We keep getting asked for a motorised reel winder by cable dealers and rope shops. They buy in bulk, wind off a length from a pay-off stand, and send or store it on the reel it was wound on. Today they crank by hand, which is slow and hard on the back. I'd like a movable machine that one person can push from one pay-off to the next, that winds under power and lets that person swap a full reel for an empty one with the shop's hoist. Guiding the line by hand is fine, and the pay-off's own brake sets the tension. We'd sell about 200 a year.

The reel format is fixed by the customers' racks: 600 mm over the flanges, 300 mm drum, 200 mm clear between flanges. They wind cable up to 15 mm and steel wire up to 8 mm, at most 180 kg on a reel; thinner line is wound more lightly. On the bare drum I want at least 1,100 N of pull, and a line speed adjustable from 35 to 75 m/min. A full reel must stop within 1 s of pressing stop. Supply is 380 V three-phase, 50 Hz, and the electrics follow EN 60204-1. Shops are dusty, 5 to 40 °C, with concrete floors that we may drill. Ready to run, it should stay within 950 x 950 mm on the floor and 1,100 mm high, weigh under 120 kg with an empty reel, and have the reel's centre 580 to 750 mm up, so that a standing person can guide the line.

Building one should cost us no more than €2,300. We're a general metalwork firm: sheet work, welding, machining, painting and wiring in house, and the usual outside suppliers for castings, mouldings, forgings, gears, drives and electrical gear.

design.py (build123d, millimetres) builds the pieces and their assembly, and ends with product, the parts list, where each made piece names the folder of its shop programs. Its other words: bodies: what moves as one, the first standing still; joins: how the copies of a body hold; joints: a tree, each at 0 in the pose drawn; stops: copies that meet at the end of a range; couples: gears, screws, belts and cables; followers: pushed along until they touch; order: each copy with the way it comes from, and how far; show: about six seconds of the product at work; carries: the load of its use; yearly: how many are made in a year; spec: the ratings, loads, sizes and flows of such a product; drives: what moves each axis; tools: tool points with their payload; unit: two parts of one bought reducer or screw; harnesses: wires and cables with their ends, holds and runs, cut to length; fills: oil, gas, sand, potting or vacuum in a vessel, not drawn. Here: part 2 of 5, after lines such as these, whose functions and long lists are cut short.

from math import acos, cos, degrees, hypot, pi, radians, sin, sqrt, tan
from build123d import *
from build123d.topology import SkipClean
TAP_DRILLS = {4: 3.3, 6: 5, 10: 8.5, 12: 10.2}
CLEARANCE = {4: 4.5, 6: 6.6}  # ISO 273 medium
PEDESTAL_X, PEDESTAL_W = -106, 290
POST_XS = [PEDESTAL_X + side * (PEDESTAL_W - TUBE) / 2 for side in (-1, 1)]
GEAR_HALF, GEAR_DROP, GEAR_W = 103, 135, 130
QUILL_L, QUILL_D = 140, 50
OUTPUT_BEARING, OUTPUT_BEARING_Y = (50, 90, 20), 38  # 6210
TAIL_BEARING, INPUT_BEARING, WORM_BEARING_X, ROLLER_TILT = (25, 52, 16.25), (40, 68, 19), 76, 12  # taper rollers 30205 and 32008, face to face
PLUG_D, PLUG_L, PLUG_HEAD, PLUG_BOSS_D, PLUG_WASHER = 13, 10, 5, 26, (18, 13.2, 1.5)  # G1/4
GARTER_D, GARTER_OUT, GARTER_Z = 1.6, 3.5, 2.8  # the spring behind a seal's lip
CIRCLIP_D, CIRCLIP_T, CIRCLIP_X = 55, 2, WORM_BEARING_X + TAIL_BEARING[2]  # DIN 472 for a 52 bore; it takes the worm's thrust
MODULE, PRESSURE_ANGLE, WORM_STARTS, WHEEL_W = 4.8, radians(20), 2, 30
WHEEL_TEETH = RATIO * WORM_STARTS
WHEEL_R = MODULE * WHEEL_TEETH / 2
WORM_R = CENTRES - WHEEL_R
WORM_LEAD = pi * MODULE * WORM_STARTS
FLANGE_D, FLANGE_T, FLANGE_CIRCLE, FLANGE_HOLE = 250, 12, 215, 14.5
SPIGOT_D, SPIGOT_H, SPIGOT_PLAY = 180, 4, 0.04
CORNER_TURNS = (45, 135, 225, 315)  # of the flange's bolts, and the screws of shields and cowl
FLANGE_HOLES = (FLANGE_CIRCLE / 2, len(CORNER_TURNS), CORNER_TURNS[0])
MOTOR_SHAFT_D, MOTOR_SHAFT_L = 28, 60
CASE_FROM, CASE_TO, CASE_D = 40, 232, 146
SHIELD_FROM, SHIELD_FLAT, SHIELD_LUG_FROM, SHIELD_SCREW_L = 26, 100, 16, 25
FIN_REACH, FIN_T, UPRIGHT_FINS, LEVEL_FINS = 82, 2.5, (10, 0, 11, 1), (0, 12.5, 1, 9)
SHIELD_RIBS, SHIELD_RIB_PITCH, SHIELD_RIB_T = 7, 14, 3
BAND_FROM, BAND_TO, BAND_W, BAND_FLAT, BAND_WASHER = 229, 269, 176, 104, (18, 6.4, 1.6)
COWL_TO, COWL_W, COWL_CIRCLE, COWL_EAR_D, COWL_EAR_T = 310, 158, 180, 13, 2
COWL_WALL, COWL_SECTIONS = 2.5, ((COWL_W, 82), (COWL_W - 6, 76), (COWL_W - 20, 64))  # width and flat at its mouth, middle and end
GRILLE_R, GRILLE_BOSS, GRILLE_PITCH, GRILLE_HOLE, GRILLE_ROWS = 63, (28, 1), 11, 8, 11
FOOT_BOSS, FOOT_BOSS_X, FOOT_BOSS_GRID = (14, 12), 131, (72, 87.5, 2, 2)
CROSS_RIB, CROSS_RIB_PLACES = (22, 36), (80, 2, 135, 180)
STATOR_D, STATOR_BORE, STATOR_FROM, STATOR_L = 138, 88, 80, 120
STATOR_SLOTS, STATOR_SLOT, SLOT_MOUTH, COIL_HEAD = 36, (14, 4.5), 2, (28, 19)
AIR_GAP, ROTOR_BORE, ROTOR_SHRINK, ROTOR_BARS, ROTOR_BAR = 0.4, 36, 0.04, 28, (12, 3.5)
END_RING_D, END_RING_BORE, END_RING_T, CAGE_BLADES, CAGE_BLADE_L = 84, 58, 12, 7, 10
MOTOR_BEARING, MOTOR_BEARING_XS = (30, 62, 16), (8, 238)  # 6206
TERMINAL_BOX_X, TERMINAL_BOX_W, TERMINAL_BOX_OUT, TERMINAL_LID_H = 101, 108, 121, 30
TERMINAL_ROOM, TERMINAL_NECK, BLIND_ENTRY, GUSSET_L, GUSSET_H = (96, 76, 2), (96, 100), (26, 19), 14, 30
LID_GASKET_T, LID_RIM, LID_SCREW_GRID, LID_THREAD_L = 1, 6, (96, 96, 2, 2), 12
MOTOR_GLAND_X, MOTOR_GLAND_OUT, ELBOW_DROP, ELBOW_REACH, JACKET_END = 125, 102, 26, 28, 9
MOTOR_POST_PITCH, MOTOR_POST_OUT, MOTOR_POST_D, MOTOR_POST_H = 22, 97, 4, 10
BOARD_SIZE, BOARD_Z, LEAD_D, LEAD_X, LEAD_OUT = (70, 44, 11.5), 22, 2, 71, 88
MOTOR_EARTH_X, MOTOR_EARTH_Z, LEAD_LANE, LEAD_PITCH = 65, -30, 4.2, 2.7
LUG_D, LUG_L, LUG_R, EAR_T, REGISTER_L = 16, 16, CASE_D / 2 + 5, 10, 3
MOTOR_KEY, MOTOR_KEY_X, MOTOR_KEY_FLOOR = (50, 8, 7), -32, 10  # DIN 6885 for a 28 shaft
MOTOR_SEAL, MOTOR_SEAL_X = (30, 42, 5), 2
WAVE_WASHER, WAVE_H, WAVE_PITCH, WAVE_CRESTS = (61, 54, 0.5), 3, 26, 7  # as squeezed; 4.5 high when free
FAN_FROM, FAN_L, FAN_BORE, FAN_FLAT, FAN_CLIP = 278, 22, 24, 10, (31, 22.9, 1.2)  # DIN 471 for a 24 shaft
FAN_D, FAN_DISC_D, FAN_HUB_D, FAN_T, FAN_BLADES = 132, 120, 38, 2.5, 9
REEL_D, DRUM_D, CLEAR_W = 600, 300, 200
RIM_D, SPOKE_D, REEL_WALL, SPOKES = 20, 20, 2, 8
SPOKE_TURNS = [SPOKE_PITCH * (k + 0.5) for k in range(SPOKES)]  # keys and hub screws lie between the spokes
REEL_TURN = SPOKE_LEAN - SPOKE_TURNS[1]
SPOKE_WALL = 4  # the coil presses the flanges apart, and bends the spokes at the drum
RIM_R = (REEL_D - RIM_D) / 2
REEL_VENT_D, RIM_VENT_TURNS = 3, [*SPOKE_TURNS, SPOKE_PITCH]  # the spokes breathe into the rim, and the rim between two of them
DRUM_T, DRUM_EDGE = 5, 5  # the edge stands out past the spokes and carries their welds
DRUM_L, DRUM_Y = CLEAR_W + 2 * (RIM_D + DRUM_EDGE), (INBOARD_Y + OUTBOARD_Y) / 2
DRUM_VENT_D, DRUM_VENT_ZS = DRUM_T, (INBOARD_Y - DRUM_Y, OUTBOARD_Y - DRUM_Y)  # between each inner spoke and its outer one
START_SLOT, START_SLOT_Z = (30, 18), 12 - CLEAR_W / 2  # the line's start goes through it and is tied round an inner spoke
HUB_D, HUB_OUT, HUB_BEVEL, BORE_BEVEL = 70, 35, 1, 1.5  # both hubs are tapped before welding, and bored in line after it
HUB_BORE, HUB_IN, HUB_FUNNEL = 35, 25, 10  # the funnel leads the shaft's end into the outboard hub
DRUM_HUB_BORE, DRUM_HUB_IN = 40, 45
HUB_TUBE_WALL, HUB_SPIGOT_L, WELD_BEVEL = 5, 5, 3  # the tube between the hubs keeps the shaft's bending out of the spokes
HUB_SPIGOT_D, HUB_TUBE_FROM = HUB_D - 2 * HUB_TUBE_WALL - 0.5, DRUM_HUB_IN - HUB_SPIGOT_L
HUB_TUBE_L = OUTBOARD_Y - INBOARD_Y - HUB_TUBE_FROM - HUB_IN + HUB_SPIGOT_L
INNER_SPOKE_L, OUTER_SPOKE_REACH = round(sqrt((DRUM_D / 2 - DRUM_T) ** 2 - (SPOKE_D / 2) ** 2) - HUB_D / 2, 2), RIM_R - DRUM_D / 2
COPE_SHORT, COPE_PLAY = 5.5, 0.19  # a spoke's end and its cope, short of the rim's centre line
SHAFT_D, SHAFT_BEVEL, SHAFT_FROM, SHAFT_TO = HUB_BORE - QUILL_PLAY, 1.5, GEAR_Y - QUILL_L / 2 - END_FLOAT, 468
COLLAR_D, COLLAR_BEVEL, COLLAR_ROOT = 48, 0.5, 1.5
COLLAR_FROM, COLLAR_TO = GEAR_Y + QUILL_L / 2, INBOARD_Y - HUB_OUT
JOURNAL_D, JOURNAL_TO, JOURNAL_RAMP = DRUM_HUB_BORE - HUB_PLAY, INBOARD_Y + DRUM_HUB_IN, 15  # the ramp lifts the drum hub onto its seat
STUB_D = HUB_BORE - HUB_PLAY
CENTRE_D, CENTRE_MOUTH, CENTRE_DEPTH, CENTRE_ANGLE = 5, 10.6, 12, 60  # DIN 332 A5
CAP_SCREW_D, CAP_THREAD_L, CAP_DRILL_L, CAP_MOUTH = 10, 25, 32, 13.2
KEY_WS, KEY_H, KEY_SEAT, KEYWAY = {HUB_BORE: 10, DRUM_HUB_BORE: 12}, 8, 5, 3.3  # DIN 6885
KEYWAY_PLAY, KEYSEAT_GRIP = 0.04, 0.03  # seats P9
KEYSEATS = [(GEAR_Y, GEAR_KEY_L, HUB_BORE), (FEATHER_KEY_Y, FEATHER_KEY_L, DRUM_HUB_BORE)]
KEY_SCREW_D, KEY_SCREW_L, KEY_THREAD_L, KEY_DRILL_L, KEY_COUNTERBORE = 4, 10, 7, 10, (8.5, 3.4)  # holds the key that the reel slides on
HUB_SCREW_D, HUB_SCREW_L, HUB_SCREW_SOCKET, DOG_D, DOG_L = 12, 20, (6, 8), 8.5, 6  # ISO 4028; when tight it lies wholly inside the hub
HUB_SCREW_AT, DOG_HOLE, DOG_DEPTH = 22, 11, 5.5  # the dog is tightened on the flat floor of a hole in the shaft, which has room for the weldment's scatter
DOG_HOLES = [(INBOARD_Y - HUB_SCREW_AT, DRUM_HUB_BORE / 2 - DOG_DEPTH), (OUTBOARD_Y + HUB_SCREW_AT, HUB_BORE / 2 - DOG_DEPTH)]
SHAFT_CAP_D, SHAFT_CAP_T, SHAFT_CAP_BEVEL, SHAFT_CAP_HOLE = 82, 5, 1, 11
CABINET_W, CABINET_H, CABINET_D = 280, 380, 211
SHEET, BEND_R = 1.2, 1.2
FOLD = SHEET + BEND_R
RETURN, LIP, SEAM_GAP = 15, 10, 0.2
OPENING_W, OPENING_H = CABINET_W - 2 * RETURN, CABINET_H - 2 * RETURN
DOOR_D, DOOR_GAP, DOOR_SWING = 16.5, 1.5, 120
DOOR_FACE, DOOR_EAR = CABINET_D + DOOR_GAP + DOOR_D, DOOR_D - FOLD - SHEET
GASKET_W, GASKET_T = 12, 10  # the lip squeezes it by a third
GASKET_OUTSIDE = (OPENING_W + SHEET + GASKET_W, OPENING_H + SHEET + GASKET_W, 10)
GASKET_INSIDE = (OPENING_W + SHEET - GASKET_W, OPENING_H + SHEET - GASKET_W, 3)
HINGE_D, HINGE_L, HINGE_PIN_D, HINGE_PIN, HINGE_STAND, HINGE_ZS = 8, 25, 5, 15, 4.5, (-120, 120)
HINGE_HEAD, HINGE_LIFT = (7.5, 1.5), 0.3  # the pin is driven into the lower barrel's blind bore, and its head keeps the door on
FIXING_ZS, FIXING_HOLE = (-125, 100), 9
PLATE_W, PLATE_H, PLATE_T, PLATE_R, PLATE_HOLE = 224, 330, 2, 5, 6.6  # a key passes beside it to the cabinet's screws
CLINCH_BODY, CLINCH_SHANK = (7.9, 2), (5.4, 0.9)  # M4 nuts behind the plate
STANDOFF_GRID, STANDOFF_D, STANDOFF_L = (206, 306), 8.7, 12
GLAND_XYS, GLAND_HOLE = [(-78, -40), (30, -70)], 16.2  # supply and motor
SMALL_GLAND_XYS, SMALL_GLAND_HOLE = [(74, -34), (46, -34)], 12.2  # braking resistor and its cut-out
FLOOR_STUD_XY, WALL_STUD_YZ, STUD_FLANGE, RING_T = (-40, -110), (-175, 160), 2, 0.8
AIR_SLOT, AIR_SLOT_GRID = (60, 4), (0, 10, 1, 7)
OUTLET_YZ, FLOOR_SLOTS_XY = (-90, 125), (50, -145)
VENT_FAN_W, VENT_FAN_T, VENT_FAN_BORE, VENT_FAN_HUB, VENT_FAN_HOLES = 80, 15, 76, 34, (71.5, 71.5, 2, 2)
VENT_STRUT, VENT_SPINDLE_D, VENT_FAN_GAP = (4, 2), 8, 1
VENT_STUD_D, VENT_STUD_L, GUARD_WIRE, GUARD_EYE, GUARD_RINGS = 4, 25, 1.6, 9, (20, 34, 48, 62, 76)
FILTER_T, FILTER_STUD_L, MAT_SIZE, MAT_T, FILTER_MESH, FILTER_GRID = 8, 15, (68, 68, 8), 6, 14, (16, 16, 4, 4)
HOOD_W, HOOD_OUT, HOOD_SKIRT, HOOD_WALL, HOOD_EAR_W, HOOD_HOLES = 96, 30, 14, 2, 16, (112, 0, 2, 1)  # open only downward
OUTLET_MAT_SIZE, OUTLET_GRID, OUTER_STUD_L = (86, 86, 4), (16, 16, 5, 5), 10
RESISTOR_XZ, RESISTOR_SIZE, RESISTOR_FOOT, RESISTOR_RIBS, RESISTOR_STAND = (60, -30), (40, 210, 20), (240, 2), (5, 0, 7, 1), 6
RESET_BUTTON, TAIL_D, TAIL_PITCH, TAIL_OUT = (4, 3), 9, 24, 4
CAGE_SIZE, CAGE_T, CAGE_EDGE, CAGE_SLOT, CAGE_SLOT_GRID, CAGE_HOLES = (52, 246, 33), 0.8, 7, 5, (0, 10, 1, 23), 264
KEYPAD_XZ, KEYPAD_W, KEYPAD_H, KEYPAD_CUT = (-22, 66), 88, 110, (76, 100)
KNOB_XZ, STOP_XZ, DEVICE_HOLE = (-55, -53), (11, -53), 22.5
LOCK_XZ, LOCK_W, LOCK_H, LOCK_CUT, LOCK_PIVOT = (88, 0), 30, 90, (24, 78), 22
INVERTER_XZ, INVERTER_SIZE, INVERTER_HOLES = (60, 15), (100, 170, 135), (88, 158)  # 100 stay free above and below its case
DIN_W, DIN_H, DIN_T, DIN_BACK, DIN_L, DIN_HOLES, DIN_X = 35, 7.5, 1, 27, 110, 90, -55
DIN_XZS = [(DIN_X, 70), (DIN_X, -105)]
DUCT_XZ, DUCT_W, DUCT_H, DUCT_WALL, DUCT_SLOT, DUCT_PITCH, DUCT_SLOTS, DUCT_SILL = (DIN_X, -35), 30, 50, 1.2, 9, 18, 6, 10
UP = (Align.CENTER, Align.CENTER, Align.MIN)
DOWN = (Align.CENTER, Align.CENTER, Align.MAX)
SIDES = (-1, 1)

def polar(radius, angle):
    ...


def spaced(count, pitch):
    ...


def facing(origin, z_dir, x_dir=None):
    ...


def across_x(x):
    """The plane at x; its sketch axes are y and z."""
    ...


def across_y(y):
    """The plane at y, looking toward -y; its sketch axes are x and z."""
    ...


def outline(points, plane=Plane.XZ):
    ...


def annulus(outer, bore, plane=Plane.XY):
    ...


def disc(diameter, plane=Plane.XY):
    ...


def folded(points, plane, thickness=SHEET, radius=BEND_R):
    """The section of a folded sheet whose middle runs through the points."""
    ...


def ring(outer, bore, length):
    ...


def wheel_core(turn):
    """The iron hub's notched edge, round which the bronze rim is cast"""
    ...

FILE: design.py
def make_worm_wheel():
    """Bronze rim along z, with a tooth gap toward +y; its hobbed, throated teeth are drawn as plain helical ones"""
    base, tip, root = WHEEL_R * cos(PRESSURE_ANGLE), WHEEL_R + MODULE, WHEEL_R - 1.25 * MODULE
    twist, pitch, backlash = degrees(WHEEL_W * WORM_LEAD / (2 * pi * WORM_R) / WHEEL_R), 360 / WHEEL_TEETH, 0.6

    def half_tooth(radius):
        roll = acos(min(base / radius, 1))
        return pitch / 4 + degrees(tan(PRESSURE_ANGLE) - PRESSURE_ANGLE - tan(roll) + roll - backlash / (2 * WHEEL_R))

    with BuildSketch(Plane.XY.offset(-WHEEL_W / 2)) as section:
        with BuildLine():
            for tooth in (90 + (k + 0.5) * pitch - twist / 2 for k in range(WHEEL_TEETH)):
                for side in SIDES:
                    ThreePointArc([polar(r, tooth + side * half_tooth(r)) for r in (root, WHEEL_R, tip)])
                Line(polar(tip, tooth - half_tooth(tip)), polar(tip, tooth + half_tooth(tip)))
                Line(polar(root, tooth + half_tooth(root)), polar(root, tooth + pitch - half_tooth(root)))
        make_face()
    with BuildPart() as wheel:
        add(Solid.extrude_linear_with_rotation(section.sketch.face(), (0, 0, -WHEEL_W / 2), (0, 0, WHEEL_W), twist))
        extrude(wheel_core(0), WHEEL_W, both=True, mode=Mode.SUBTRACT)
    return wheel.part


def keyed_bore(size):
    """Keyed bore of that size, its keyway toward -x."""
    with BuildSketch() as bore:
        Circle(size / 2)
        Rectangle(size / 2 + KEYWAY, KEY_WS[size] + KEYWAY_PLAY, align=(Align.MAX, Align.CENTER))
    return bore.sketch


def make_hollow_shaft():
    half = [(WHEEL_R, WHEEL_W / 2), (48, WHEEL_W / 2), (45, 9), (33, 9), (30, WHEEL_W / 2), (30, OUTPUT_BEARING_Y),
            (QUILL_D / 2, OUTPUT_BEARING_Y), (QUILL_D / 2, QUILL_L / 2), (HUB_BORE / 2 + BORE_BEVEL, QUILL_L / 2), (HUB_BORE / 2, QUILL_L / 2 - BORE_BEVEL)]
    with BuildPart() as quill:
        revolve(outline(half + [(r, -z) for r, z in reversed(half)]), Axis.Z)
        extrude(wheel_core(REEL_TURN), QUILL_L, both=True, mode=Mode.INTERSECT)
        extrude(keyed_bore(HUB_BORE), QUILL_L, both=True, mode=Mode.SUBTRACT)
    return quill.part


def ball_bearing(bore, outer, width):
    """Rings, balls and cage."""
    depth, pitch_r = (outer - bore) / 2, (outer + bore) / 4
    with BuildPart() as bearing:
        extrude(annulus(outer, outer - 0.55 * depth), width)
        extrude(annulus(bore + 0.55 * depth, bore), width)
        with Locations((0, 0, width / 2)), PolarLocations(pitch_r, 4 * round(pi * pitch_r / (2 * depth))):
            Sphere(0.29 * depth, rotation=(0, 0, 90))
        extrude(annulus(2 * pitch_r + depth / 4, 2 * pitch_r - depth / 4, Plane.XY.offset(width / 2)), 0.75, both=True)
    return bearing.part


def taper_bearing(bore, outer, width):
    """Cone, rollers and cup; the cone's back is z = 0. The cage isn't drawn"""
    pitch_r, roller_r, length, narrowing = (outer + bore) / 4, (outer - bore) / 10, 0.6 * width, 0.03
    rib, cone_end = 0.15 * width, 0.92 * width

    def race(side, z):
        return pitch_r + side * roller_r - (z - width / 2) * (tan(radians(ROLLER_TILT)) + side * narrowing), z

    with BuildPart() as bearing:
        revolve(outline([(bore / 2, 0), (pitch_r, 0), (pitch_r, rib), race(-1, rib), race(-1, cone_end), (bore / 2, cone_end)]), Axis.Z)
        revolve(outline([race(1, rib), (outer / 2, rib), (outer / 2, width), race(1, width)]), Axis.Z)
        with Locations((0, 0, width / 2)), PolarLocations(pitch_r, int(2.4 * pitch_r / roller_r), 5):
            Cone(roller_r + narrowing * length / 2, roller_r - narrowing * length / 2, length, rotation=(0, -ROLLER_TILT, 90))
    return bearing.part


def lip_seal(bore, outer, width=8):
    """The free lip is smaller than the shaft that it presses on."""
    inner, rim = bore / 2, outer / 2
    with BuildPart() as seal:
        revolve(outline([(inner, 1), (inner + 2.5, 1), (inner + 3, width - 2), (rim - 2, width - 2), (rim - 2, 0), (rim, 0), (rim, width),
                         (inner + 1, width), (inner - 1, 2.5)]), Axis.Z)
    return seal.part


def garter_spring(shaft):
    with BuildPart() as spring:
        with Locations((0, 0, GARTER_Z)):
            Torus(shaft / 2 + GARTER_OUT, GARTER_D / 2)
    return spring.part


def split_ring(outer, bore, thick):
    with BuildPart() as clip:
        extrude(annulus(outer, bore), thick)
        with Locations((outer / 2, 0)):
            Box(outer / 2, bore / 6, thick, align=UP, mode=Mode.SUBTRACT)
    return clip.part


def make_breather_plug():
    """Air passes up the shank and out of the head's sides"""
    with BuildPart() as plug:
        add(hex_blank(PLUG_WASHER[0], PLUG_HEAD))
        Cylinder(PLUG_D / 2, PLUG_L, align=DOWN)
        extrude(disc(5, Plane.XY.offset(-PLUG_L)), PLUG_L + PLUG_HEAD - 1, mode=Mode.SUBTRACT)
        with Locations(facing((0, 0, PLUG_HEAD / 2), (0, 1, 0))):
            Hole(1)
    return plug.part


def make_worm_end_cap():
    width = GEAR_HALF - CIRCLIP_X - CIRCLIP_T
    with BuildPart() as cap:
        Cylinder(TAIL_BEARING[1] / 2, width, align=UP)
        Cylinder(TAIL_BEARING[1] / 2 - 3, width - 2, align=UP, mode=Mode.SUBTRACT)
    return cap.part


# ---------------------------------------------------------------- Motor; along x from the flange's seat, terminal box toward -y


def turned_on_x(points):
    return outline(points, Plane.XY)


def octagon(width, flat, radius, plane):
    with BuildSketch(plane) as section:
        Rectangle(width, width)
        chamfer(section.vertices(), (width - flat) / 2)
        fillet(section.vertices(), radius)
    return section.sketch


def at_lugs(diameter, *planes):
    """A circle at each of a shield's four screws."""
    with BuildSketch(*planes) as circles:
        with Locations([polar(LUG_R, turn) for turn in CORNER_TURNS]):
            Circle(diameter / 2)
    return circles.sketch


def make_motor_flange():
    """IEC 100 B5 drive-end shield."""
    seat, seat_r = MOTOR_BEARING_XS[0], MOTOR_BEARING[1] / 2
    with BuildPart() as shield:
        extrude(octagon(2 * FIN_REACH, SHIELD_FLAT, 4, across_x(CASE_FROM)), SHIELD_FROM - CASE_FROM)
        extrude(at_lugs(LUG_D, across_x(CASE_FROM)), SHIELD_LUG_FROM - CASE_FROM)
        with Locations(across_x(FLANGE_T)):  # ribs
            with GridLocations(SHIELD_RIB_PITCH, 0, SHIELD_RIBS, 1):
                Box(SHIELD_RIB_T, 2 * FIN_REACH - 10, CASE_FROM - FLANGE_T, align=UP)
            with GridLocations(0, SHIELD_RIB_PITCH, 1, SHIELD_RIBS):
                Box(2 * FIN_REACH - 10, SHIELD_RIB_T, CASE_FROM - FLANGE_T, align=UP)
        revolve(turned_on_x([(2, 0), (2, 82), (-SPIGOT_H, 84), (-SPIGOT_H, SPIGOT_D / 2), (0, SPIGOT_D / 2), (0, FLANGE_D / 2 - 1), (1, FLANGE_D / 2),
                             (FLANGE_T - 2, FLANGE_D / 2), (FLANGE_T, FLANGE_D / 2 - 2), (FLANGE_T, 72), (20, 66), (SHIELD_FROM, CASE_D / 2 - 1),
                             (CASE_FROM, STATOR_D / 2), (CASE_FROM + REGISTER_L, STATOR_D / 2), (CASE_FROM + REGISTER_L, 0)]), Axis.X)
        revolve(turned_on_x([(0, 0), (0, MOTOR_SEAL[1] / 2), (seat, MOTOR_SEAL[1] / 2), (seat, seat_r), (28, seat_r), (28, 38), (16, 40), (16, 56),
                             (CASE_FROM + REGISTER_L, STATOR_D / 2 - 3), (CASE_FROM + REGISTER_L, 0)]), Axis.X, mode=Mode.SUBTRACT)
        extrude(at_lugs(6, across_x(CASE_FROM)), SHIELD_LUG_FROM - CASE_FROM, mode=Mode.SUBTRACT)  # M6
        with BuildSketch(Plane.YZ):
            with PolarLocations(*FLANGE_HOLES):
                Circle(FLANGE_HOLE / 2)
        extrude(amount=FLANGE_T, mode=Mode.SUBTRACT)
    return shield.part


TERMINAL_BOX = Plane(origin=(TERMINAL_BOX_X, -TERMINAL_BOX_OUT, 0), x_dir=(1, 0, 0), z_dir=(0, -1, 0))
MOTOR_GLAND = facing((MOTOR_GLAND_X, -MOTOR_GLAND_OUT, -TERMINAL_BOX_W / 2), (0, 0, -1), (-1, 0, 0))
MOTOR_EARTH = facing((MOTOR_EARTH_X, -MOTOR_POST_OUT, MOTOR_EARTH_Z), (0, -1, 0), (1, 0, 0))
BAND_SCREWS = [Rot(turn, 0, 0) * Pos((BAND_FROM + BAND_TO) / 2, 0, BAND_W / 2) for turn in (90, 180)]
SHIELD_SCREWS = [across_x(x + EAR_T).location * Pos(*polar(LUG_R, turn)) for x in (CASE_FROM, CASE_TO) for turn in CORNER_TURNS]
MOTOR_POSTS = [Pos(k * MOTOR_POST_PITCH, side * MOTOR_POST_PITCH / 2) for side in SIDES for k in (-1, 0, 1)]
COWL_SCREWS = [across_x(BAND_TO + COWL_EAR_T).location * Pos(*polar(COWL_CIRCLE / 2, turn)) for turn in CORNER_TURNS]


def make_motor_case():
    box_depth = TERMINAL_BOX_OUT - FIN_REACH - 0.5
    with BuildPart() as case:
        with BuildSketch(across_x(CASE_FROM)):
            Circle(CASE_D / 2)
            with GridLocations(*UPRIGHT_FINS):
                Rectangle(FIN_T, 2 * FIN_REACH)
            with GridLocations(*LEVEL_FINS):
                Rectangle(2 * FIN_REACH, FIN_T)
        extrude(amount=CASE_TO - CASE_FROM)
        with Locations((FOOT_BOSS_X, 0, FIN_REACH)), GridLocations(FOOT_BOSS_GRID[0], 0, 2, 1):  # bosses for a rating plate's rivets
            Cylinder(5, 12, align=DOWN)
            Hole(2, 6)
        with BuildSketch(Plane.XZ):  # bosses for the optional feet
            with Locations((FOOT_BOSS_X, 0)), GridLocations(*FOOT_BOSS_GRID):
                Rectangle(*FOOT_BOSS)
        extrude(amount=FIN_REACH, both=True)
        with BuildSketch(across_y(FIN_REACH)):
            with Locations((FOOT_BOSS_X, 0)), GridLocations(*FOOT_BOSS_GRID):
                Circle(3)
        extrude(amount=12, mode=Mode.SUBTRACT)
        for x, length, bore in ((CASE_FROM, EAR_T, CLEARANCE[6]), (CASE_TO, -LUG_L, 6)):  # ears at the drive end, M6 lugs at the other
            extrude(at_lugs(LUG_D, across_x(x)), length)
            extrude(at_lugs(bore, across_x(x)), length, mode=Mode.SUBTRACT)
        with BuildSketch(across_x(FOOT_BOSS_X + FOOT_BOSS_GRID[0] / 2)):  # cross ribs beside the terminal box
            with PolarLocations(*CROSS_RIB_PLACES):
                Rectangle(*CROSS_RIB)
        extrude(amount=3, both=True)
        with BuildSketch(TERMINAL_BOX):  # terminal box on its neck
            RectangleRounded(TERMINAL_BOX_W, TERMINAL_BOX_W, 6)
        extrude(amount=-box_depth)
        with BuildSketch(TERMINAL_BOX):
            Rectangle(*TERMINAL_NECK)
        extrude(amount=45 - TERMINAL_BOX_OUT)
        with BuildSketch(*[Plane.XY.offset(side * TERMINAL_NECK[1] / 2) for side in SIDES]):  # gussets from the box to the outer fins
            with Locations((TERMINAL_BOX_X + TERMINAL_BOX_W / 2 - LID_RIM, -FIN_REACH)):
                Polygon((0, 0), (0, -GUSSET_H), (LID_RIM, -GUSSET_H), (LID_RIM + GUSSET_L, 0), align=None)
        extrude(amount=FIN_T / 2, both=True)
        extrude(octagon(*TERMINAL_ROOM, TERMINAL_BOX), 3 - box_depth, mode=Mode.SUBTRACT)
        with BuildSketch(TERMINAL_BOX):
            with GridLocations(*LID_SCREW_GRID):
                Circle(2)
        extrude(amount=-LID_THREAD_L, mode=Mode.SUBTRACT)
        for x in (MOTOR_GLAND_X, 2 * TERMINAL_BOX_X - MOTOR_GLAND_X):  # blind cable entries
            extrude(annulus(*BLIND_ENTRY, Plane((x, -MOTOR_GLAND_OUT, TERMINAL_BOX_W / 2))), 2)
        with Locations(MOTOR_EARTH):  # earth post
            Cylinder(5, 14, align=DOWN)
            Cylinder(MOTOR_POST_D / 2, MOTOR_POST_H, align=UP)
        with BuildSketch(Plane.XZ):  # window for the winding's leads
            with Locations((LEAD_X, BOARD_Z)):
                SlotOverall(22, 6, rotation=90)
        extrude(amount=LEAD_OUT, mode=Mode.SUBTRACT)
        extrude(disc(16, Plane(MOTOR_GLAND)), -10, mode=Mode.SUBTRACT)  # M16 x 1.5
        extrude(at_lugs(SOCKET_HEADS[6][0] + 1, across_x(CASE_FROM + EAR_T)), SHIELD_SCREW_L + EAR_T, mode=Mode.SUBTRACT)  # room for the screws
        extrude(disc(STATOR_D, Plane.YZ), CASE_TO, mode=Mode.SUBTRACT)
    return case.part


def make_motor_lid_gasket():
    with BuildPart() as gasket:
        with BuildSketch():
            RectangleRounded(TERMINAL_BOX_W, TERMINAL_BOX_W, 6)
            with GridLocations(*LID_SCREW_GRID):
                Circle(CLEARANCE[4] / 2, mode=Mode.SUBTRACT)
        extrude(amount=1.2 * LID_GASKET_T)  # the lid squeezes it by a sixth
        extrude(octagon(*TERMINAL_ROOM, Plane.XY), LID_RIM, mode=Mode.SUBTRACT)
    return gasket.part


def make_motor_terminal_lid():
    width = TERMINAL_BOX_W
    with BuildPart() as lid:
        with BuildSketch():
            RectangleRounded(width + 2, width + 2, 7)
        extrude(amount=LID_RIM)
        loft([octagon(width - 2, 80, 2, Plane.XY.offset(LID_RIM)), octagon(width - 26, 64, 2, Plane.XY.offset(TERMINAL_LID_H))], ruled=True)
        loft([octagon(width - 8, 76, 2, Plane.XY), octagon(width - 30, 62, 2, Plane.XY.offset(TERMINAL_LID_H - 2.5))], ruled=True, mode=Mode.SUBTRACT)
        with Locations((0, 0, TERMINAL_LID_H)), GridLocations(*LID_SCREW_GRID):
            CounterBoreHole(CLEARANCE[4] / 2, 4.5, TERMINAL_LID_H - LID_RIM)
    return lid.part


def make_motor_terminal_board():
    """Holds six M4 posts; the winding's leads lie in its hollow underside"""
    length, width, height = BOARD_SIZE
    with BuildPart() as board:
        Box(length, width, height, align=DOWN)
        with Locations((0, 0, -height)):
            Box(length - 4, width - 4, 5, align=UP, mode=Mode.SUBTRACT)
        with Locations(MOTOR_POSTS):
            Hole(MOTOR_POST_D / 2)
    return board.part


def make_motor_terminal_post():
    with BuildPart() as post:
        Cylinder(MOTOR_POST_D / 2, 2 * MOTOR_POST_H)
    return post.part


def make_motor_star_link():
    with BuildPart() as link:
        with BuildSketch():
            SlotCenterToCenter(2 * MOTOR_POST_PITCH, 9)
            with GridLocations(MOTOR_POST_PITCH, 0, 3, 1):
                Circle(2.15, mode=Mode.SUBTRACT)
        extrude(amount=RING_T)
    return link.part


def make_motor_wave_washer():
    """Preloads the rear bearing's outer ring"""
    outer, bore, thick = WAVE_WASHER
    crests = [(x + side * WAVE_PITCH / 8, WAVE_H / 2 + (-1) ** k * (WAVE_H - thick) / 2) for k, x in enumerate(spaced(WAVE_CRESTS, WAVE_PITCH / 2)) for side in SIDES]
    with BuildPart() as washer:
        extrude(folded(crests, Plane.XZ, thick, WAVE_PITCH / 2), outer, both=True)
        extrude(annulus(outer, bore), 2 * WAVE_H, both=True, mode=Mode.INTERSECT)
    return washer.part


def make_motor_end_shield():
    seat, seat_r = MOTOR_BEARING_XS[1] + MOTOR_BEARING[2] + WAVE_H, MOTOR_BEARING[1] / 2
    with BuildPart() as shield:
        with Locations(BAND_SCREWS):  # lugs for the cowl
            Box(12, 12, 28, align=DOWN)
            Box(12, 12, 2, align=DOWN, mode=Mode.SUBTRACT)
            Cylinder(3, 14, align=DOWN, mode=Mode.SUBTRACT)
        revolve(turned_on_x([(CASE_TO, CASE_D / 2), (CASE_TO + 8, CASE_D / 2), (seat - 3, 62), (seat + 3, 38), (seat + 3, 15.3), (seat, 15.3), (seat, seat_r),
                             (CASE_TO + 4, seat_r), (CASE_TO + 4, 37), (seat - 4, 39), (seat - 9, 60), (CASE_TO - REGISTER_L, STATOR_D / 2 - 3),
                             (CASE_TO - REGISTER_L, STATOR_D / 2), (CASE_TO, STATOR_D / 2)]), Axis.X)
        extrude(at_lugs(LUG_D, across_x(CASE_TO)), EAR_T)
        extrude(at_lugs(CLEARANCE[6], across_x(CASE_TO)), EAR_T, mode=Mode.SUBTRACT)
    return shield.part


def make_motor_cowl_band():
    with BuildPart() as band:
        extrude(octagon(BAND_W, BAND_FLAT, 3, across_x(BAND_FROM)), BAND_TO - BAND_FROM)
        extrude(octagon(BAND_W - 4, BAND_FLAT - 2, 2, across_x(BAND_FROM)), BAND_TO - BAND_FROM - 4, mode=Mode.SUBTRACT)
        extrude(disc(COWL_W - 8, across_x(BAND_TO)), -4, mode=Mode.SUBTRACT)
        with Locations(BAND_SCREWS):
            Cylinder(CLEARANCE[6] / 2, 6, mode=Mode.SUBTRACT)
        with Locations(COWL_SCREWS):
            Cylinder(2, 10, align=DOWN, mode=Mode.SUBTRACT)
    return band.part


def make_motor_fan_cowl():
    with BuildPart() as cowl:
        stations = [across_x(x) for x in (BAND_TO, (BAND_TO + COWL_TO) / 2, COWL_TO)]
        loft([octagon(width, flat, 40, plane) for (width, flat), plane in zip(COWL_SECTIONS, stations)])
        fillet(cowl.edges().group_by(Axis.X)[-1], 4)
        with Locations(COWL_SCREWS):
            Cylinder(COWL_EAR_D / 2, COWL_EAR_T, align=DOWN)
            Cylinder(CLEARANCE[4] / 2, COWL_EAR_T, align=DOWN, mode=Mode.SUBTRACT)
        stations[-1] = across_x(COWL_TO - COWL_WALL)
        loft([octagon(width - 2 * COWL_WALL, flat - 2, 40 - COWL_WALL, plane) for (width, flat), plane in zip(COWL_SECTIONS, stations)], mode=Mode.SUBTRACT)
        with BuildSketch(across_x(COWL_TO)):  # air inlet grille
            rows = spaced(GRILLE_ROWS, GRILLE_PITCH)
            with Locations([(y, z) for y in rows for z in rows if GRILLE_BOSS[0] / 2 + GRILLE_HOLE / 2 < hypot(y, z) < GRILLE_R]):
                Rectangle(GRILLE_HOLE, GRILLE_HOLE)
        extrude(amount=-COWL_WALL, mode=Mode.SUBTRACT)
        extrude(disc(GRILLE_BOSS[0], across_x(COWL_TO)), GRILLE_BOSS[1])
    return cowl.part


def stator_slots():
    with BuildSketch(across_x(STATOR_FROM)) as slots:
        with PolarLocations(STATOR_BORE / 2 + SLOT_MOUTH, STATOR_SLOTS):
            Rectangle(*STATOR_SLOT, align=(Align.MIN, Align.CENTER))
    return slots.sketch


def make_motor_stator():
    with BuildPart() as stator:
        extrude(annulus(STATOR_D, STATOR_BORE, across_x(STATOR_FROM)), STATOR_L)
        extrude(stator_slots(), STATOR_L, mode=Mode.SUBTRACT)
        with BuildSketch(across_x(STATOR_FROM)):  # mouths through which the coils are fed
            with PolarLocations(STATOR_BORE / 2, STATOR_SLOTS):
                Rectangle(3 * SLOT_MOUTH, SLOT_MOUTH)
        extrude(amount=STATOR_L, mode=Mode.SUBTRACT)
    return stator.part


def winding_lead(column, side):
    """One end of a phase, from the coil head to the foot of its post"""
    lane = BOARD_Z + side * (LEAD_LANE - LEAD_PITCH * column)
    post_x, post_z = TERMINAL_BOX_X + column * MOTOR_POST_PITCH, BOARD_Z + side * MOTOR_POST_PITCH / 2
    start = (LEAD_X, -STATOR_BORE / 2 - 6, lane)
    with BuildPart() as lead:
        with BuildLine() as path:
            FilletPolyline(start, (LEAD_X, -LEAD_OUT, lane), (post_x, -LEAD_OUT, lane), radius=2)
        sweep(disc(LEAD_D, Plane(start, z_dir=(0, -1, 0))), path.line)
        with BuildSketch(across_y(-LEAD_OUT)):  # eye
            with Locations((post_x, (post_z + lane) / 2)):
                Rectangle(3, abs(post_z - lane) + LEAD_D + 0.4)
            with Locations((post_x, post_z)):
                Circle(MOTOR_POST_D)
                Circle(MOTOR_POST_D / 2, mode=Mode.SUBTRACT)
        extrude(amount=RING_T / 2, both=True)
    return lead.part


def make_motor_winding():
    with BuildPart() as winding:
        with BuildSketch():  # coil heads
            with Locations((STATOR_FROM + STATOR_L / 2, STATOR_BORE / 2 + 10)), GridLocations(STATOR_L + COIL_HEAD[0], 0, 2, 1):
                Rectangle(*COIL_HEAD)
        revolve(axis=Axis.X)
        rims = winding.edges().filter_by(GeomType.CIRCLE).group_by(Axis.X)
        fillet(rims[0] + rims[-1], 8)
        extrude(stator_slots(), STATOR_L)
        add([winding_lead(column, side) for column in (-1, 0, 1) for side in SIDES])
    return winding.part


def rotor_slots():
    """Straight, without their skew"""
    with BuildSketch(across_x(STATOR_FROM)) as slots:
        with PolarLocations((END_RING_D + END_RING_BORE) / 4, ROTOR_BARS):
            SlotOverall(*ROTOR_BAR)
    return slots.sketch


def make_motor_rotor():
    with BuildPart() as rotor:
        extrude(annulus(STATOR_BORE - 2 * AIR_GAP, ROTOR_BORE, across_x(STATOR_FROM)), STATOR_L)
        extrude(rotor_slots(), STATOR_L, mode=Mode.SUBTRACT)
    return rotor.part


def make_motor_rotor_cage():
    """Bars, end rings and stirring blades, die-cast through the laminations"""
    with BuildPart() as cage:
        extrude(rotor_slots(), STATOR_L)
        for side in SIDES:
            end = across_x(STATOR_FROM + (1 + side) * STATOR_L / 2)
            extrude(annulus(END_RING_D, END_RING_BORE, end), side * END_RING_T)
            with BuildSketch(end.offset(side * END_RING_T)):
                with PolarLocations((END_RING_D + END_RING_BORE) / 4, CAGE_BLADES):
                    Rectangle(*ROTOR_BAR)
            extrude(amount=side * CAGE_BLADE_L)
    return cage.part


def fan_seat():
    """Round, with the flat that drives the fan"""
    with BuildSketch(across_x(FAN_FROM)) as seat:
        Circle(FAN_BORE / 2)
        with Locations((0, FAN_FLAT)):
            Rectangle(FAN_BORE, FAN_BORE, align=(Align.CENTER, Align.MIN), mode=Mode.SUBTRACT)
    return seat.sketch


def make_motor_shaft():
    front, rear, journal = MOTOR_BEARING_XS[0] + MOTOR_BEARING[2], MOTOR_BEARING_XS[1], MOTOR_BEARING[0] / 2
    core = (ROTOR_BORE + ROTOR_SHRINK) / 2
    with BuildPart() as shaft:
        revolve(turned_on_x([(-MOTOR_SHAFT_L, 0), (-MOTOR_SHAFT_L, MOTOR_SHAFT_D / 2 - 1), (1 - MOTOR_SHAFT_L, MOTOR_SHAFT_D / 2), (0, MOTOR_SHAFT_D / 2),
                             (0, journal), (front, journal), (front, core), (rear, core), (rear, journal), (FAN_FROM, journal), (FAN_FROM, 0)]), Axis.X)
        extrude(fan_seat(), FAN_L + 4)
        with BuildSketch(across_y(MOTOR_KEY_FLOOR)):
            with Locations((MOTOR_KEY_X, 0)):
                SlotOverall(*MOTOR_KEY[:2])
        extrude(amount=-MOTOR_KEY[2], mode=Mode.SUBTRACT)
        extrude(annulus(*FAN_CLIP[:2], across_x(FAN_FROM + FAN_L)), FAN_CLIP[2], mode=Mode.SUBTRACT)
    return shaft.part


def make_motor_fan():
    with BuildPart() as fan:
        extrude(disc(FAN_DISC_D, across_x(FAN_FROM)), FAN_T)
        with BuildSketch(across_x(FAN_FROM)):
            Circle(FAN_HUB_D / 2)
            with PolarLocations(FAN_BORE / 2, FAN_BLADES):
                Rectangle((FAN_D - FAN_BORE) / 2, FAN_T, align=(Align.MIN, Align.CENTER))
        extrude(amount=FAN_L)
        extrude(fan_seat(), FAN_L, mode=Mode.SUBTRACT)
    return fan.part


# ---------------------------------------------------------------- Reel; its axis is z, the keys lie toward -x and the hub screws toward +y

KEY_SEATINGS = [facing((KEY_SEAT - bore / 2, 0, place), (-1, 0, 0), (0, 0, 1)) for place, _, bore in KEYSEATS]
DOG_FLOORS = [facing((0, floor, place), (0, 1, 0), (1, 0, 0)) for place, floor in DOG_HOLES]


def make_reel_shaft():
    """Keyed shaft 35 for worm box 090, a collar, keyed shaft 40 for the drum hub, and a plain stub for the outboard hub."""
    steps = [(SHAFT_D, SHAFT_FROM), (SHAFT_D, COLLAR_FROM), (COLLAR_D, COLLAR_FROM), (COLLAR_D, COLLAR_TO), (JOURNAL_D, COLLAR_TO), (JOURNAL_D, JOURNAL_TO),
             (STUB_D, JOURNAL_TO + JOURNAL_RAMP), (STUB_D, SHAFT_TO)]
    with BuildPart() as shaft:
        revolve(outline([(0, SHAFT_FROM), *[(diameter / 2, place) for diameter, place in steps], (0, SHAFT_TO)]), Axis.Z)
        rims = shaft.edges().filter_by(GeomType.CIRCLE).sort_by(Axis.Z)
        chamfer([rims[0], rims[-1]], SHAFT_BEVEL)
        for place in (COLLAR_FROM, COLLAR_TO):
            fillet(shaft.edges().filter_by_position(Axis.Z, place - 0.1, place + 0.1).sort_by(SortBy.LENGTH)[0], COLLAR_ROOT)
            chamfer(shaft.edges().filter_by_position(Axis.Z, place - 0.1, place + 0.1).sort_by(SortBy.LENGTH)[-1], COLLAR_BEVEL)
        for seating, (_, length, bore) in zip(KEY_SEATINGS, KEYSEATS):
            with BuildSketch(seating):
                SlotOverall(length, KEY_WS[bore] - KEYSEAT_GRIP)
            extrude(amount=KEY_H, mode=Mode.SUBTRACT)
        with Locations(KEY_SEATINGS[1]):  # M4
            Hole(TAP_DRILLS[KEY_SCREW_D] / 2, KEY_DRILL_L)
            Hole(KEY_SCREW_D / 2, KEY_THREAD_L)
        with Locations(DOG_FLOORS):
            Cylinder(DOG_HOLE / 2, DOG_L, align=UP, mode=Mode.SUBTRACT)
        with Locations(facing((0, 0, SHAFT_FROM), (0, 0, -1))):  # centre hole tapped M10 for the cap
            CounterSinkHole(TAP_DRILLS[CAP_SCREW_D] / 2, CAP_MOUTH / 2, CAP_DRILL_L, CENTRE_ANGLE)
            Hole(CAP_SCREW_D / 2, CAP_THREAD_L)
        with Locations((0, 0, SHAFT_TO)):
            CounterSinkHole(CENTRE_D / 2, CENTRE_MOUTH / 2, CENTRE_DEPTH, CENTRE_ANGLE)
    return shaft.part


def make_shaft_cap():
    with BuildPart() as cap:
        Cylinder(SHAFT_CAP_D / 2, SHAFT_CAP_T, align=UP)
        chamfer(cap.edges().sort_by(Axis.Z)[-1], SHAFT_CAP_BEVEL)
        Hole(SHAFT_CAP_HOLE / 2)
    return cap.part


def reel_hub(bore, inner_end, lead_in):
    """The spokes meet it at z = 0; its inner end has a spigot and a welding bevel for the hub tube."""
    with BuildPart() as hub:
        extrude(disc(HUB_D, Plane.XY.offset(-HUB_OUT)), HUB_OUT + inner_end - HUB_SPIGOT_L)
        for end, bevel in ((0, HUB_BEVEL), (-1, WELD_BEVEL)):
            chamfer(hub.edges().sort_by(Axis.Z)[end], bevel)
        extrude(disc(HUB_SPIGOT_D), inner_end)
        chamfer(hub.edges().sort_by(Axis.Z)[-1], HUB_BEVEL)
        Hole(bore / 2)
        for end, bevel in ((0, BORE_BEVEL), (-1, lead_in)):
            chamfer(hub.edges().group_by(Axis.Z)[end].sort_by(SortBy.RADIUS)[0], bevel)
        with Locations(facing((0, 0, -HUB_SCREW_AT), (0, 1, 0))):  # M12
            Cylinder(HUB_SCREW_D / 2, HUB_D, align=UP, mode=Mode.SUBTRACT)
    return hub.part


def make_drum_hub():
    """It stops on the shaft's collar, and drives the reel."""
    with BuildPart() as hub:
        add(reel_hub(DRUM_HUB_BORE, DRUM_HUB_IN, BORE_BEVEL))
        extrude(keyed_bore(DRUM_HUB_BORE), DRUM_HUB_IN, both=True, mode=Mode.SUBTRACT)
    return hub.part


def make_hub():
    return reel_hub(HUB_BORE, HUB_IN, HUB_FUNNEL)


def make_hub_tube():
    return ring(HUB_D, HUB_D - 2 * HUB_TUBE_WALL, HUB_TUBE_L)


def on_ring(radius, turns):
    """Places that look outward from the reel's axis."""
    return [facing(polar(radius, turn), polar(1, turn)) for turn in turns]


def make_rim():
    """Rolled tube, butt-welded and dressed."""
    with BuildPart() as rim, SkipClean():
        Torus(RIM_R, RIM_D / 2)
        Torus(RIM_R, RIM_D / 2 - REEL_WALL, mode=Mode.SUBTRACT)
        with Locations(on_ring(RIM_R - RIM_D / 2, RIM_VENT_TURNS)):
            Hole(REEL_VENT_D / 2, 2 * REEL_WALL)
    return rim.part


def make_inner_spoke():
    return ring(SPOKE_D, SPOKE_D - 2 * SPOKE_WALL, INNER_SPOKE_L)


def make_outer_spoke():
    """From the drum to the rim."""
    with BuildPart() as spoke:
        extrude(annulus(SPOKE_D, SPOKE_D - 2 * SPOKE_WALL), OUTER_SPOKE_REACH - COPE_SHORT)
        with Locations(facing((0, 0, OUTER_SPOKE_REACH - COPE_PLAY), (0, 1, 0))):
            Hole(RIM_D / 2)
    return spoke.part


def make_drum_shell():
    """Rolled plate, its seam toward -x welded and dressed; the spokes are welded to both its ends."""
    with BuildPart() as shell:
        extrude(annulus(DRUM_D, DRUM_D - 2 * DRUM_T), DRUM_L / 2, both=True)
        with Locations([(0, 0, z) for z in DRUM_VENT_ZS]), Locations(on_ring(DRUM_D / 2, SPOKE_TURNS)):
            Hole(DRUM_VENT_D / 2, 2 * DRUM_T)
        with BuildSketch(Plane.YZ):
            with Locations((0, START_SLOT_Z)):
                SlotOverall(*START_SLOT)
        extrude(amount=DRUM_D, mode=Mode.SUBTRACT)
    return shell.part


# ---------------------------------------------------------------- Cabinet; from the middle of its back, the door toward -y

FIXING_XZS = [(x - PEDESTAL_X, z) for x in POST_XS for z in FIXING_ZS]
STANDOFF_XZS = [(s * STANDOFF_GRID[0] / 2, t * STANDOFF_GRID[1] / 2) for s in SIDES for t in SIDES]
INVERTER_SCREW_XZS = [(INVERTER_XZ[0] + s * INVERTER_HOLES[0] / 2, INVERTER_XZ[1] + t * INVERTER_HOLES[1] / 2) for s in SIDES for t in SIDES]
DIN_SCREW_XZS = [(x + side * DIN_HOLES / 2, z) for x, z in DIN_XZS for side in SIDES]
DUCT_SCREW_XZS = [(DUCT_XZ[0] + side * DIN_HOLES / 2, DUCT_XZ[1]) for side in SIDES]

CAGE_STUD_XZS = [(RESISTOR_XZ[0], RESISTOR_XZ[1] + side * CAGE_HOLES / 2) for side in SIDES]
PLATE_NUT_XZS = INVERTER_SCREW_XZS + DIN_SCREW_XZS + DUCT_SCREW_XZS


def make_cabinet_shell():
    """Back and both sides, each with a return and the lip that meets the gasket."""
    mid = SHEET / 2
    side = [(CABINET_W / 2 - mid, -mid), (CABINET_W / 2 - mid, mid - CABINET_D), (OPENING_W / 2 + mid, mid - CABINET_D), (OPENING_W / 2 + mid, -CABINET_D - LIP)]
    with BuildPart() as shell:
        extrude(folded([(-x, y) for x, y in reversed(side)] + side, Plane.XY), CABINET_H / 2, both=True)
        with Locations([(0, -CABINET_D, s * (CABINET_H / 2 + SHEET)) for s in SIDES]):
            Box(OPENING_W + 2 * FOLD, 4 * LIP, 2 * RETURN, mode=Mode.SUBTRACT)
        with BuildSketch(Plane.XZ):
            with Locations(FIXING_XZS):
                Circle(FIXING_HOLE / 2)
            with Locations(STANDOFF_XZS):
                Circle(STANDOFF_D / 2)
            with Locations(CAGE_STUD_XZS):
                Circle(VENT_STUD_D / 2)
        extrude(amount=SHEET, mode=Mode.SUBTRACT)
        with BuildSketch(across_x(-CABINET_W / 2)):
            with Locations(OUTLET_YZ):
                Circle(VENT_FAN_BORE / 2)
                for grid in (VENT_FAN_HOLES, HOOD_HOLES):
                    with GridLocations(*grid):
                        Circle(VENT_STUD_D / 2)
        extrude(amount=SHEET, mode=Mode.SUBTRACT)
    return shell.part


def cabinet_end(side):
    """Roof (1) or floor (-1), let in between the shell's walls."""
    mid, inside = SHEET / 2, CABINET_W - 2 * SHEET
    level, lip = side * (CABINET_H / 2 - mid), side * (OPENING_H / 2 + mid)
    with BuildPart() as end:
        with BuildSketch(Plane.XY.offset(level)) as panel:
            with Locations((0, -SHEET)):
                Rectangle(inside, CABINET_D - SHEET - FOLD, align=(Align.CENTER, Align.MAX))
            chamfer(panel.vertices().group_by(Axis.Y)[-1], BEND_R)
        extrude(amount=mid, both=True)
        extrude(folded([(RETURN - CABINET_D, level), (mid - CABINET_D, level), (mid - CABINET_D, lip), (-CABINET_D - LIP, lip)], Plane.YZ), OPENING_W / 2 + FOLD, both=True)
        with Locations([(s * (OPENING_W / 2 + FOLD), -CABINET_D, side * OPENING_H / 2) for s in SIDES]):
            Box(2 * (FOLD + SEAM_GAP), 4 * LIP, 2 * FOLD, mode=Mode.SUBTRACT)
    return end.part


def make_cabinet_roof():
    return cabinet_end(1)


def make_cabinet_floor():
    with BuildPart() as floor:
        add(cabinet_end(-1))
        with BuildSketch(Plane.XY.offset(-CABINET_H / 2)):
            with Locations(GLAND_XYS):
                Circle(GLAND_HOLE / 2)
            with Locations(SMALL_GLAND_XYS):
                Circle(SMALL_GLAND_HOLE / 2)
            with Locations(FLOOR_SLOTS_XY):
                with GridLocations(*AIR_SLOT_GRID):
                    SlotOverall(*AIR_SLOT)
                with GridLocations(*VENT_FAN_HOLES):
                    Circle(VENT_STUD_D / 2)
        extrude(amount=SHEET, mode=Mode.SUBTRACT)
    return floor.part


def make_door():
    """A tray with its face on z = 0 and its four flanges toward -z."""
    mid = SHEET / 2
    with BuildPart() as door:
        for plane, span, length in ((Plane.XZ, CABINET_W, CABINET_H), (Plane.YZ, CABINET_H, CABINET_W)):
            edge = span / 2 - mid
            extrude(folded([(-edge, -DOOR_D), (-edge, -mid), (edge, -mid), (edge, -DOOR_D)], plane), length / 2 - FOLD, both=True)
        with Locations((0, 0, -DOOR_D)):  # ears that close the corners
            with GridLocations(0, CABINET_H - SHEET, 1, 2):
                Box(CABINET_W, SHEET, DOOR_EAR, align=UP)
            with GridLocations(CABINET_W - SHEET, 0, 2, 1):
                Box(SHEET, CABINET_H - 2 * (SHEET + SEAM_GAP), DOOR_EAR, align=UP)
        with BuildSketch():
            with Locations(KEYPAD_XZ):
                Rectangle(*KEYPAD_CUT)
            with Locations(KNOB_XZ, STOP_XZ):  # 22 holes, IEC 60947-5-1
                Circle(DEVICE_HOLE / 2)
            with Locations(LOCK_XZ):
                SlotOverall(LOCK_CUT[1], LOCK_CUT[0], rotation=90)
        extrude(amount=-SHEET, mode=Mode.SUBTRACT)
    return door.part


def make_door_gasket():
    with BuildPart() as gasket:
        with BuildSketch():
            RectangleRounded(*GASKET_OUTSIDE)
            RectangleRounded(*GASKET_INSIDE, mode=Mode.SUBTRACT)
        extrude(amount=GASKET_T)
    return gasket.part


def make_mounting_plate():
    with BuildPart() as plate:
        with BuildSketch():
            RectangleRounded(PLATE_W, PLATE_H, PLATE_R)
            with Locations(STANDOFF_XZS):
                Circle(PLATE_HOLE / 2, mode=Mode.SUBTRACT)
            with Locations(PLATE_NUT_XZS):
                Circle(CLINCH_SHANK[0] / 2, mode=Mode.SUBTRACT)
        extrude(amount=-PLATE_T)
    return plate.part


def hinge_half(side):
    """Lower (-1) or upper (1) barrel with its welding flag."""
    with BuildPart() as half:
        with BuildSketch():
            Circle(HINGE_D / 2)
            with Locations((HINGE_STAND - 1.5, -side * 8)):
                Rectangle(3, 14)
        extrude(amount=side * HINGE_L)
    return half.part


def make_hinge_pin_half():
    with BuildPart() as half:
        add(hinge_half(-1))
        extrude(disc(HINGE_PIN_D), -HINGE_PIN, mode=Mode.SUBTRACT)
    return half.part


def make_hinge_pin():
    """The grooves of its lower end aren't drawn"""
    with BuildPart() as pin:
        with Locations((0, 0, HINGE_L + HINGE_LIFT)):
            Cylinder(HINGE_PIN_D / 2, HINGE_L + HINGE_LIFT + HINGE_PIN, align=DOWN)
            Cylinder(HINGE_HEAD[0] / 2, HINGE_HEAD[1], align=UP)
        ends = pin.edges().sort_by(Axis.Z)
        chamfer([ends[0], ends[-1]], 0.6)
    return pin.part


def make_hinge_socket_half():
    with BuildPart() as half:
        add(hinge_half(1))
        with BuildSketch(Plane.XY.rotated((0, 0, DOOR_SWING)).offset(1)):  # lies against the cabinet's side when the door is wide open
            with Locations((HINGE_STAND - 1.5, 5.5)):
                Rectangle(3, 9)
        extrude(amount=HINGE_L - 1)
        extrude(disc(HINGE_PIN_D + 0.1), HINGE_L, mode=Mode.SUBTRACT)
    return half.part


# ---------------------------------------------------------------- Cabinet fan and filter; the sheet's inside is z = 0


def diagonals(width):
    """A cross between the fan's four holes."""
    with BuildSketch() as cross:
        for side in SIDES:
            Rectangle(hypot(*VENT_FAN_HOLES[:2]), width, rotation=45 * side)
    return cross.sketch


def make_cabinet_fan():
    with BuildPart() as frame:
        with BuildSketch():
            RectangleRounded(VENT_FAN_W, VENT_FAN_W, 4)
            Circle(VENT_FAN_BORE / 2, mode=Mode.SUBTRACT)
        extrude(amount=VENT_FAN_T)
        extrude(diagonals(VENT_STRUT[0]), VENT_STRUT[1])
        extrude(disc(VENT_FAN_HUB), VENT_STRUT[1])
        extrude(disc(VENT_SPINDLE_D), VENT_FAN_T - VENT_FAN_GAP)
        with GridLocations(*VENT_FAN_HOLES):
            Hole(CLEARANCE[VENT_STUD_D] / 2)
    return frame.part


def make_cabinet_fan_impeller():
    with BuildPart() as wheel:
        with Locations((0, 0, (VENT_FAN_T + VENT_STRUT[1]) / 2)):
            add(impeller(VENT_FAN_BORE - 2 * VENT_FAN_GAP, VENT_FAN_HUB, VENT_FAN_T - VENT_STRUT[1] - 2 * VENT_FAN_GAP))
        Hole(VENT_SPINDLE_D / 2 + 0.05)
    return wheel.part


def make_fan_guard():
    with BuildPart() as guard:
        with BuildSketch():
            add([diagonals(GUARD_WIRE), *(annulus(size + GUARD_WIRE, size - GUARD_WIRE) for size in GUARD_RINGS)])
            with GridLocations(*VENT_FAN_HOLES):
                Circle(GUARD_EYE / 2)
                Circle(CLEARANCE[VENT_STUD_D] / 2, mode=Mode.SUBTRACT)
        extrude(amount=GUARD_WIRE)
    return guard.part


def filter_mat(size):
    with BuildPart() as mat:
        with BuildSketch():
            RectangleRounded(*size)
        extrude(amount=MAT_T)
    return mat.part


def make_filter_frame():
    with BuildPart() as frame:
        with BuildSketch():
            RectangleRounded(VENT_FAN_W, VENT_FAN_W, 4)
            with GridLocations(*FILTER_GRID):
                Rectangle(FILTER_MESH, FILTER_MESH, mode=Mode.SUBTRACT)
        extrude(amount=FILTER_T)
        add(filter_mat(MAT_SIZE), mode=Mode.SUBTRACT)
        with GridLocations(*VENT_FAN_HOLES):
            Hole(CLEARANCE[VENT_STUD_D] / 2)
    return frame.part


def make_outlet_hood():
    """A grille that holds the mat against the outside of the wall, z = 0, under a hood; y is up."""
    def side_view(wall):
        top, foot, out = HOOD_W / 2 - wall, -HOOD_W / 2 - HOOD_SKIRT, HOOD_OUT - wall
        back = FILTER_T if wall else 0
        return outline([(foot, back), (top, back), (top, FILTER_T + HOOD_WALL), (top - HOOD_OUT + FILTER_T, out), (foot, out)], Plane.YZ)

    body, room = side_view(0), side_view(HOOD_WALL)
    with BuildPart() as hood:
        extrude(body, HOOD_W / 2, both=True)
        extrude(room, HOOD_W / 2 - HOOD_WALL, both=True, mode=Mode.SUBTRACT)
        with BuildSketch():
            SlotCenterToCenter(HOOD_HOLES[0], HOOD_EAR_W)
        extrude(amount=HOOD_WALL)
        with GridLocations(*OUTLET_GRID):
            Box(FILTER_MESH, FILTER_MESH, FILTER_T, align=UP, mode=Mode.SUBTRACT)
        add(filter_mat(OUTLET_MAT_SIZE), mode=Mode.SUBTRACT)
        with GridLocations(*HOOD_HOLES):
            Hole(CLEARANCE[VENT_STUD_D] / 2)
    return hood.part


# ---------------------------------------------------------------- Braking resistor; the outside of the cabinet's back is z = 0, y is up

RESISTOR_TAILS = [facing((x, -CAGE_SIZE[1] / 2 - TAIL_OUT, RESISTOR_STAND + RESISTOR_SIZE[2] / 2), (0, -1, 0)) for x in spaced(2, TAIL_PITCH)]  # element, cut-out


def make_braking_resistor():
    """Element and cut-out are potted in the ribbed body; their cables leave through two sleeves."""
    width, length, height = RESISTOR_SIZE
    with BuildPart() as resistor:
        with Locations((0, 0, RESISTOR_STAND)):
            Box(*RESISTOR_SIZE, align=UP)
            Box(width, *RESISTOR_FOOT, align=UP)
        with Locations((0, 0, RESISTOR_STAND + height)):
            with GridLocations(*RESISTOR_RIBS):
                Box(RESISTOR_RIBS[0] / 2, length, 3, mode=Mode.SUBTRACT)
            Cylinder(RESET_BUTTON[0] / 2, 2 * RESET_BUTTON[1])
        with Locations(RESISTOR_TAILS):
            Cylinder(TAIL_D / 2, (CAGE_SIZE[1] - length) / 2 + TAIL_OUT, align=DOWN)
    return resistor.part


def make_resistor_cage():
    width, length, height = CAGE_SIZE
    with BuildPart() as cage:
        Box(*CAGE_SIZE, align=UP)
        with Locations((0, 0, CAGE_T)):
            Box(width - 2 * CAGE_T, length - 2 * CAGE_T, height - 2 * CAGE_T, align=UP, mode=Mode.SUBTRACT)
        with GridLocations(*CAGE_SLOT_GRID):
            with Locations((0, 0, height)):
                Box(width - 2 * CAGE_EDGE, CAGE_SLOT, 2 * CAGE_T, mode=Mode.SUBTRACT)
            with Locations((0, 0, height / 2)):
                Box(width, CAGE_SLOT, height - 2 * CAGE_EDGE, mode=Mode.SUBTRACT)
        with GridLocations(0, RESISTOR_FOOT[0] - CAGE_EDGE, 1, 2):  # bridges under the resistor's feet
            Box(RESISTOR_SIZE[0], CAGE_EDGE, RESISTOR_STAND, align=UP)
        with BuildSketch():
            RectangleRounded(width, CAGE_HOLES + 2 * CAGE_EDGE, CAGE_EDGE)
        extrude(amount=CAGE_T)
        with Locations(RESISTOR_TAILS):
            Hole(TAIL_D / 2, TAIL_OUT + CAGE_T)
        with GridLocations(0, CAGE_HOLES, 1, 2):
            Hole(CLEARANCE[VENT_STUD_D] / 2)
    return cage.part
